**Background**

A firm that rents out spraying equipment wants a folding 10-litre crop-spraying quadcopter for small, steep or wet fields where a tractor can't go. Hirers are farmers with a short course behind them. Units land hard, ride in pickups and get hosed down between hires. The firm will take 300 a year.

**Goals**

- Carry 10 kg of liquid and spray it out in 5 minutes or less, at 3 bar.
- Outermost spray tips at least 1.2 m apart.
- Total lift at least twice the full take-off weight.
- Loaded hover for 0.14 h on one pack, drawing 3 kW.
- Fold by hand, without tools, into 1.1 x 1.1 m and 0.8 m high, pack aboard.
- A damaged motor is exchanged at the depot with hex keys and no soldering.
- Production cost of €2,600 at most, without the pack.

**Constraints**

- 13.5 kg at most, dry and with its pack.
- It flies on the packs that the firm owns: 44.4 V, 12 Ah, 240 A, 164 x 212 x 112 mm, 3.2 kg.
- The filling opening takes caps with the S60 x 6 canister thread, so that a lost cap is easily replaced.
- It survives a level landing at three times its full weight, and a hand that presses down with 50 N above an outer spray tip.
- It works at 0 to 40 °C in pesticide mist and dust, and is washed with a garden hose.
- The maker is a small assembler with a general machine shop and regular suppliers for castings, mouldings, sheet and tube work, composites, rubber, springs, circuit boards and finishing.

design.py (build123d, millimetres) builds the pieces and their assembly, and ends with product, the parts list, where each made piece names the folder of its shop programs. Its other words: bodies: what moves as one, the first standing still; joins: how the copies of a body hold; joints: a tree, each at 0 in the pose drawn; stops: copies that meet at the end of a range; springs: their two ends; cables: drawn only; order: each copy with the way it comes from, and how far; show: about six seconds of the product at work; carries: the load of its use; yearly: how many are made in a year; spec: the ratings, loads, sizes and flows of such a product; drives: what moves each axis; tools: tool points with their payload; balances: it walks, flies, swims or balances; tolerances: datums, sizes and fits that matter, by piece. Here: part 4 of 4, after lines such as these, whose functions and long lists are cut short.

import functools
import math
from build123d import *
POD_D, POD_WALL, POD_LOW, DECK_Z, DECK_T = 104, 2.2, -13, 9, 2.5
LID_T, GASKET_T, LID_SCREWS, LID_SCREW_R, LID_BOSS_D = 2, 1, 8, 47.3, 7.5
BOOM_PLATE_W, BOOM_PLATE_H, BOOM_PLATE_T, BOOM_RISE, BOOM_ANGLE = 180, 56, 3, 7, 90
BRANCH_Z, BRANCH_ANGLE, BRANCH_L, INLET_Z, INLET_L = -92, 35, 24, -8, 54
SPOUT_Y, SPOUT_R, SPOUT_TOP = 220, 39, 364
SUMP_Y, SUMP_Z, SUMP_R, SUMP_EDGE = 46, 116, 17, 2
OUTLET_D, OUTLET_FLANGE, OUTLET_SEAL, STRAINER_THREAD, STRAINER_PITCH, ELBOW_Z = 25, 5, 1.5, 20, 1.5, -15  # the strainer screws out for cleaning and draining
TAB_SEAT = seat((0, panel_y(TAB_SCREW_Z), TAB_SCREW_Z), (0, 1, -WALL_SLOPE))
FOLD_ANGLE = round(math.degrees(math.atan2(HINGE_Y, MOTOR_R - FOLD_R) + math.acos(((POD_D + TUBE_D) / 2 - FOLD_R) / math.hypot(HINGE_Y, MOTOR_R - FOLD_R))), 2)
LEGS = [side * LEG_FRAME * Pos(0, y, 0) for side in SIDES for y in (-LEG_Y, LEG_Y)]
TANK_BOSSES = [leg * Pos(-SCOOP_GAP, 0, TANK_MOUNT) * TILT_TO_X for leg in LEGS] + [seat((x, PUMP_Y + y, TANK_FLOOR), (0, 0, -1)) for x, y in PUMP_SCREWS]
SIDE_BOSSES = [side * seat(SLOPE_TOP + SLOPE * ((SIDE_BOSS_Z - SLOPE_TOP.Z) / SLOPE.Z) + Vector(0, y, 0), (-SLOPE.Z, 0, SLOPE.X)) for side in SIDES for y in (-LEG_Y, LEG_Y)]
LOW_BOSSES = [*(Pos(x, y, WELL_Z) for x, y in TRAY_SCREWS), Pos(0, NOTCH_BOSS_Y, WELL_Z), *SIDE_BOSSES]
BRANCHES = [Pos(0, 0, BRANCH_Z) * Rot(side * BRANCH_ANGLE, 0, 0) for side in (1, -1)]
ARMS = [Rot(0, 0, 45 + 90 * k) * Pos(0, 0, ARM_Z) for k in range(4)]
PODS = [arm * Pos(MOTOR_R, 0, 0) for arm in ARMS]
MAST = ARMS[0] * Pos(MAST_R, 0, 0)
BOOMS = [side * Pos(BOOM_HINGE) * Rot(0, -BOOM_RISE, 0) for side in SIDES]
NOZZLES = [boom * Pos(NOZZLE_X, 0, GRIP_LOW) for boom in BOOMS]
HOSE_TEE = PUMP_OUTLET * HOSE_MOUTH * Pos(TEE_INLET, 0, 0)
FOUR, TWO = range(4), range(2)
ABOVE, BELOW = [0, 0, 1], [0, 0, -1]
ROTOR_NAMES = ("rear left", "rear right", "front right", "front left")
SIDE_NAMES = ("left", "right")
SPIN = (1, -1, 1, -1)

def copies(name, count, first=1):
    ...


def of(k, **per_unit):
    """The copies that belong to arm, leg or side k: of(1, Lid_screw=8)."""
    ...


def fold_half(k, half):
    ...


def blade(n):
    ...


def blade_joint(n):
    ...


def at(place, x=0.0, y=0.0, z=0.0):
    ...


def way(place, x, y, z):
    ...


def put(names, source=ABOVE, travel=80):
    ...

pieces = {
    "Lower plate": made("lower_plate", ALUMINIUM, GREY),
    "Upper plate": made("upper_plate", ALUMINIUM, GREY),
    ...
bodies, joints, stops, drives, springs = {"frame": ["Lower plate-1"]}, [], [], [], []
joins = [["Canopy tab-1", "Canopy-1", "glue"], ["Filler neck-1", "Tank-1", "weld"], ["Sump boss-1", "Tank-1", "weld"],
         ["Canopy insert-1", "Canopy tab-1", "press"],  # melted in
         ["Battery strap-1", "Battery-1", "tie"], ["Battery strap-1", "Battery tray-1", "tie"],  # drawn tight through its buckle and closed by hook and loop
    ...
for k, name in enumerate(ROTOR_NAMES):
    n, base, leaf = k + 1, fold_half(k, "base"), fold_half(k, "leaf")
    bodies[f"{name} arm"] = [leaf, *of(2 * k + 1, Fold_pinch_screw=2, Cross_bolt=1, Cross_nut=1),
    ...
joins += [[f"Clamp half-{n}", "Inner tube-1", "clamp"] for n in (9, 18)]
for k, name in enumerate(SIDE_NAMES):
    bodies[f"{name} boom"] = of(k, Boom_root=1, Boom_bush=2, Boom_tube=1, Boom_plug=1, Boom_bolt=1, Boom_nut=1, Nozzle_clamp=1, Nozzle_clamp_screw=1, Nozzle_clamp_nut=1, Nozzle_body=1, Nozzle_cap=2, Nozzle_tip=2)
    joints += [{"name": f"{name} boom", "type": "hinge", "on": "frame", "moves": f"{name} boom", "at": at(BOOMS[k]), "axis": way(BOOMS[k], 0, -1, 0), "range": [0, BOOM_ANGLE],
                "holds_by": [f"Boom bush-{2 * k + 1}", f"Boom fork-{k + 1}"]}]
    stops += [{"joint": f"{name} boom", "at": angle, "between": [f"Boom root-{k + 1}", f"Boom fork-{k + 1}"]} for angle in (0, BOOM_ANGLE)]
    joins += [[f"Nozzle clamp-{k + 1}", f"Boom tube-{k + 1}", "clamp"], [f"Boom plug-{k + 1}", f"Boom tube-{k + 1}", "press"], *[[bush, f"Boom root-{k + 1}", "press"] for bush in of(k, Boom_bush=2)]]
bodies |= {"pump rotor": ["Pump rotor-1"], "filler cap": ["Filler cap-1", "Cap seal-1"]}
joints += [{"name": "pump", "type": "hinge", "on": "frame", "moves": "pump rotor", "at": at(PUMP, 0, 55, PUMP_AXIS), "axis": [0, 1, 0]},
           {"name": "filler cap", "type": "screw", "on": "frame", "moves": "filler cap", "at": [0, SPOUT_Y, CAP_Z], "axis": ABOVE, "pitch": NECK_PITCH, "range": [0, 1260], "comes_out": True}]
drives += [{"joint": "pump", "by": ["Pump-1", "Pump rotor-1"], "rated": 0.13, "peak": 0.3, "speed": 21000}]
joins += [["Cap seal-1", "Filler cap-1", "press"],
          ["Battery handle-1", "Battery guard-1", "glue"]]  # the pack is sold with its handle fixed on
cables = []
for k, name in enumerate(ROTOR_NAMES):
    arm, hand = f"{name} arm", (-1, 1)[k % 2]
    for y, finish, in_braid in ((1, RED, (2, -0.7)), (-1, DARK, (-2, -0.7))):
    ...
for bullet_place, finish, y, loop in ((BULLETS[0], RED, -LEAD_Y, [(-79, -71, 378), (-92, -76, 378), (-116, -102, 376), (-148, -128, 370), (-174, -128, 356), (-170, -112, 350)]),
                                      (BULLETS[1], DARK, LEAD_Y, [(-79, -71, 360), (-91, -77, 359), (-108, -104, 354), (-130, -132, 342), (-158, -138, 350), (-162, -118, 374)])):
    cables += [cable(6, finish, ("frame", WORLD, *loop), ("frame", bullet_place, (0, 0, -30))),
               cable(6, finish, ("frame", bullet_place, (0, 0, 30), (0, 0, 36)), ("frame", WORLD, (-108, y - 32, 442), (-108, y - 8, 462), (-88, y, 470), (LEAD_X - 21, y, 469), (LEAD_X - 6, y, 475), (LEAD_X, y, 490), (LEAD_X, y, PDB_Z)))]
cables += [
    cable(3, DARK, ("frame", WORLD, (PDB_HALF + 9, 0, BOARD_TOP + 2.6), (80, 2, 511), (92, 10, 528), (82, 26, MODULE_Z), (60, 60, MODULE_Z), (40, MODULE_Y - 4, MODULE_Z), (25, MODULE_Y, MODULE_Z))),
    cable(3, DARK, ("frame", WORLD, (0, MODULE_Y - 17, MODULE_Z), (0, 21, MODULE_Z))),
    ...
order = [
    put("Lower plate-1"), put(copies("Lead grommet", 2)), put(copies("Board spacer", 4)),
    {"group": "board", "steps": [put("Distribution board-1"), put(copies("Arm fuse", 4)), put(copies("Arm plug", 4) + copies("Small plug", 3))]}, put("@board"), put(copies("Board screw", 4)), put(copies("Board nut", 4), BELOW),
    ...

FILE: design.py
for k, name in enumerate(SIDE_NAMES):
    up, out, back, aft, fore = (way(LEGS[2 * k], *v) for v in ((0, 0, 1), (1, 0, 0), (-1, 0, 0), (0, 1, 0), (0, -1, 0)))
    n, tees, sleeves, caps = k + 1, of(k, Skid_tee=2), of(k, Foam_sleeve=3), of(k, End_cap=2)
    order += [
        {"group": f"{name} gear", "steps": [
            put(f"Skid-{n}"), put(sleeves[1], aft, 330), put(tees[0], fore, 220), put(tees[1], aft, 220), put(sleeves[0], fore, 130), put(sleeves[2], aft, 130), put(caps[0], fore, 30), put(caps[1], aft, 30),
            put(of(k, Leg=2), up), put(of(k, Leg_bolt=2) + of(k + 2, Leg_bolt=2), out), put(of(k, Leg_nut=2) + of(k + 2, Leg_nut=2), back),
            *[put(of(k + 2 * level, Leg_clip=2), up, 340) for level in range(3)],
            put(f"Boom plate-{n}", out), put(of(k, Clip_bolt=4), out), put(of(k, Clip_nut=4), back), put(f"Boom fork-{n}", out), put(of(k, Fork_screw=2), out), put(of(k, Fork_nut=2), back)]},
        put(f"@{name} gear", way(LEGS[2 * k], 0, 0, -1)), put(of(k + 4, Leg_bolt=2), out), put(of(k + 4, Leg_nut=2), back, 15),
        {"group": f"{name} boom", "steps": [
            put(f"Boom root-{n}"), put(f"Boom bush-{2 * n - 1}", aft), put(f"Boom bush-{2 * n}", fore), put(f"Boom tube-{n}", way(BOOMS[k], 1, 0, 0)), put(f"Boom bolt-{n}", way(BOOMS[k], 0, 0, 1)), put(f"Boom nut-{n}", way(BOOMS[k], 0, 0, -1)),
            put(f"Nozzle clamp-{n}", way(BOOMS[k], 1, 0, 0)), put(f"Boom plug-{n}", way(BOOMS[k], 1, 0, 0)),
            put(f"Nozzle clamp screw-{n}", aft), put(f"Nozzle clamp nut-{n}", fore), put(of(k, Nozzle_body=1, Nozzle_cap=2, Nozzle_tip=2), way(BOOMS[k], 0, 0, -1))]},
        put(f"@{name} boom", out), put(f"Boom hinge bolt-{n}", aft, 50), put(f"Boom hinge nut-{n}", fore, 30)]
for k, name in enumerate(ROTOR_NAMES):
    n, outward, side, latch = k + 1, way(ARMS[k], 1, 0, 0), way(ARMS[k], 0, 1, 0), way(ARMS[k], 0, -1, 0)
    lower, upper = (list(rings) for rings in zip(of(k, Bearing_outer_ring=2), of(k, Bearing_inner_ring=2)))
    order += [
        put(fold_half(k, "base"), outward), put(of(2 * k, Fold_pinch_screw=2, Cross_bolt=1)), put(of(2 * k, Cross_nut=1), BELOW),
        {"group": f"{name} leaf", "steps": [put(fold_half(k, "leaf")), put(f"Fold bush-{2 * n - 1}"), put(f"Fold bush-{2 * n}", BELOW)]},
        put(f"@{name} leaf", outward), put(f"Fold pin-{n}"), put(f"Disc spring-{n}", BELOW), put(f"Fold pin nut-{n}", BELOW),
        {"group": f"{name} lock", "steps": [put(f"Lock pin-{n}"), put(f"Lock spring-{n}", latch, 30), put(f"Lock guide-{n}", latch, 30), put(f"Lock knob-{n}", latch, 30)]}, put(f"@{name} lock", latch, 40),
        put(f"Outer tube-{n}", outward), put(of(2 * k + 1, Fold_pinch_screw=2, Cross_bolt=1)), put(of(2 * k + 1, Cross_nut=1), BELOW),
        {"group": f"{name} stator", "steps": [put(f"Stator hub-{n}"), put(lower, BELOW), put(of(k, Stator_core=1, Stator_winding=1))]},
        {"group": f"{name} bell", "steps": [put(f"Rotor bell-{n}"), put(f"Magnet ring-{n}", BELOW), put(f"Rotor shaft-{n}", BELOW), put(f"Propeller hub-{n}"), put(of(k, Hub_screw=4, Pivot_sleeve=2)),
                                            put(upper, BELOW), put(f"Bearing spacer-{n}", BELOW)]},
        {"group": f"{name} controller", "steps": [put(f"Speed controller-{n}"), put(of(k, Phase_socket=3)), put(f"Thermal pad-{n}", BELOW)]},
        {"group": f"{name} lid", "steps": [put(f"Pod lid-{n}"), put(of(k, Vent_patch=1, Pod_gasket=1))]},
        {"group": f"{name} pod", "steps": [
            put(f"Pod base-{n}"), put(f"Pod grommet-{n}", way(ARMS[k], -1, 0, 0)), put(of(k, Phase_grommet=3)),
            put(f"@{name} stator"), put(of(k, Motor_screw=4, Phase_pin=3), BELOW), put(f"@{name} bell"), put(f"Shaft washer-{n}", BELOW), put(f"Shaft screw-{n}", BELOW), put(f"Pod lamp-{n}", outward),
            put(f"@{name} controller", BELOW), put(of(k, Controller_screw=4), BELOW), put(f"@{name} lid", BELOW), put(of(k, Lid_screw=LID_SCREWS), BELOW)]},
        put(of(k, Pod_plug=1, Throttle_plug=1), outward), put(f"@{name} pod", outward), put(f"Locating screw-{n}"), put(of(k, Pod_pinch_screw=2), side)]
order += [
    {"group": "tank", "steps": [
        put("Tank-1"), *[put(f"{name}-{k + 1}", way(place, 0, 0, 1), 60) for name, places in (("Tank boss", TANK_BOSSES), ("Low boss", LOW_BOSSES), ("Blanking screw", SIDE_BOSSES)) for k, place in enumerate(places)],
        put("Filler neck-1"), *[put(name, BELOW) for name in ("Sump boss-1", "Outlet seal-1", "Tank outlet-1")],
        put(["Pump-1", "Pump rotor-1"], BELOW), put(copies("Pump screw", 4), BELOW), put("Battery tray-1"), put(copies("Tray screw", 4) + copies("Battery pad", 2))]},
    put("@tank", BELOW, 400), *[put(of(k, Tank_bolt=2), way(LEGS[2 * k], 1, 0, 0)) for k in TWO],
    put("Pump hose-1", [1, 0, 0], 20), put("Hose tee-1", way(HOSE_TEE, 1, 0, 0), 20),
    {"group": "cap", "steps": [put("Filler cap-1"), put("Cap seal-1", BELOW)]}, put("@cap", ABOVE, 40),
    put(["Flight controller-1", "Power module-1", "Radio-1"]),
    put("Clamp half-18"), put("Clamp half-9", BELOW), put("Mast foot-1"), put(copies("Mast bolt", 2)), put(copies("Mast nut", 2), BELOW), put("Mast rod-1"), put("Satellite receiver-1"),
    put(copies("Mast set screw", 2), way(MAST, 1, 0, 0), 20),
    {"group": "tab", "steps": [put("Canopy tab-1"), put("Canopy insert-1", way(TAB_SEAT, 0, 0, 1), 20)]},
    {"group": "canopy", "steps": [put("Canopy-1"), put("@tab", [0, -0.7, -0.7])]}, put("@canopy", ABOVE, 90),
    *[put(name, way(TAB_SEAT, 0, 0, 1), 30) for name in ("Sealing washer-1", "Canopy screw-1")],
    *[{"group": blade_joint(b), "steps": [put(blade(b)), put(f"Blade bush-{b + 1}")]} for b in range(8)],
    # Washers and blades are threaded on the standing sleeves, which hold them until the bar is on.
    put(copies("Wave washer", 8)), put(copies("Wear washer", 8)), *[put(f"@{blade_joint(b)}") for b in range(8)], put(copies("Thrust washer", 8)), put(copies("Hub bar", 4)), put(copies("Blade screw", 8) + copies("Bar screw", 4)),
    {"put": ["Battery-1", *copies("Battery guard", 2), "Battery handle-1"], "path": [[0, 0, 36], [0, -320, 0]]}, {"put": ["Battery strap-1"], "in_place": "wound"},
    put(["Plus plug-1", "Minus plug-1"], [0, -1, 0], 120)]

FLIGHT = {f"{name} rotor": 1800 * spin for name, spin in zip(ROTOR_NAMES, SPIN)}
STOWED = {joint: value + FLIGHT.get(joint, 0) for j in joints if "after" in j for joint, value in j["after"].items()}

product = {
    "name": "Folding 10-litre crop-spraying quadcopter",
    "yearly": 300,
    "pieces": pieces,
    "bodies": bodies,
    "joins": joins,
    "joints": joints,
    "stops": stops,
    "springs": springs,
    "drives": drives,
    "cables": cables,
    "order": order,
    # Each fold's lock hole is drilled and reamed through its own leaf, with the fold pinned and shut; the two halves stay a pair.
    "tolerances": {"together": [[f"{end} fold base", f"{end} fold leaf"] for end in ("Rear", "Front")]},
    "balances": True,
    "tools": [{"on": "Tank-1", "at": [0, 0, 245], "payload_kg": 10}],
    "carries": [{"on": ["Tank-1"], "newtons": 100}],
    "show": [{"move": {**FLIGHT, "pump": 2160}, "seconds": 3, "steady": True},
             {"move": {**STOWED, **{f"{name} boom": BOOM_ANGLE for name in SIDE_NAMES}}, "seconds": 1.5},
             {"move": {f"{name} fold": FOLD_ANGLE for name in ROTOR_NAMES}, "seconds": 1.5}],
    "spec": {"grams": 13500, "volts": 44.4, "watts": 3000, "run_hours": 0.14,
             "flows": [{"of": "water", "bar": 0.03, "in": [0, SPOUT_Y, SPOUT_TOP + 10], "out": [-29, SUMP_Y, SUMP_Z + ELBOW_Z], "bore": 4},
                       *({"of": "water", "bar": 3, "in": at(nozzle, 3 - INLET_L, 0, INLET_Z), "out": at(nozzle * BRANCHES[0], z=-BRANCH_L - 18), "bore": 3} for nozzle in NOZZLES)],
             "loads": [*({"on": f"Pod base-{k + 1}", "newtons": 140, "way": ABOVE, "at": at(PODS[k], z=DECK_Z)} for k in FOUR),
                       {"on": "Tank-1", "newtons": 230, "way": BELOW},  # the liquid at full thrust
                       {"on": "Nozzle clamp-1", "newtons": 50, "way": BELOW}]},  # a hand on a boom
}
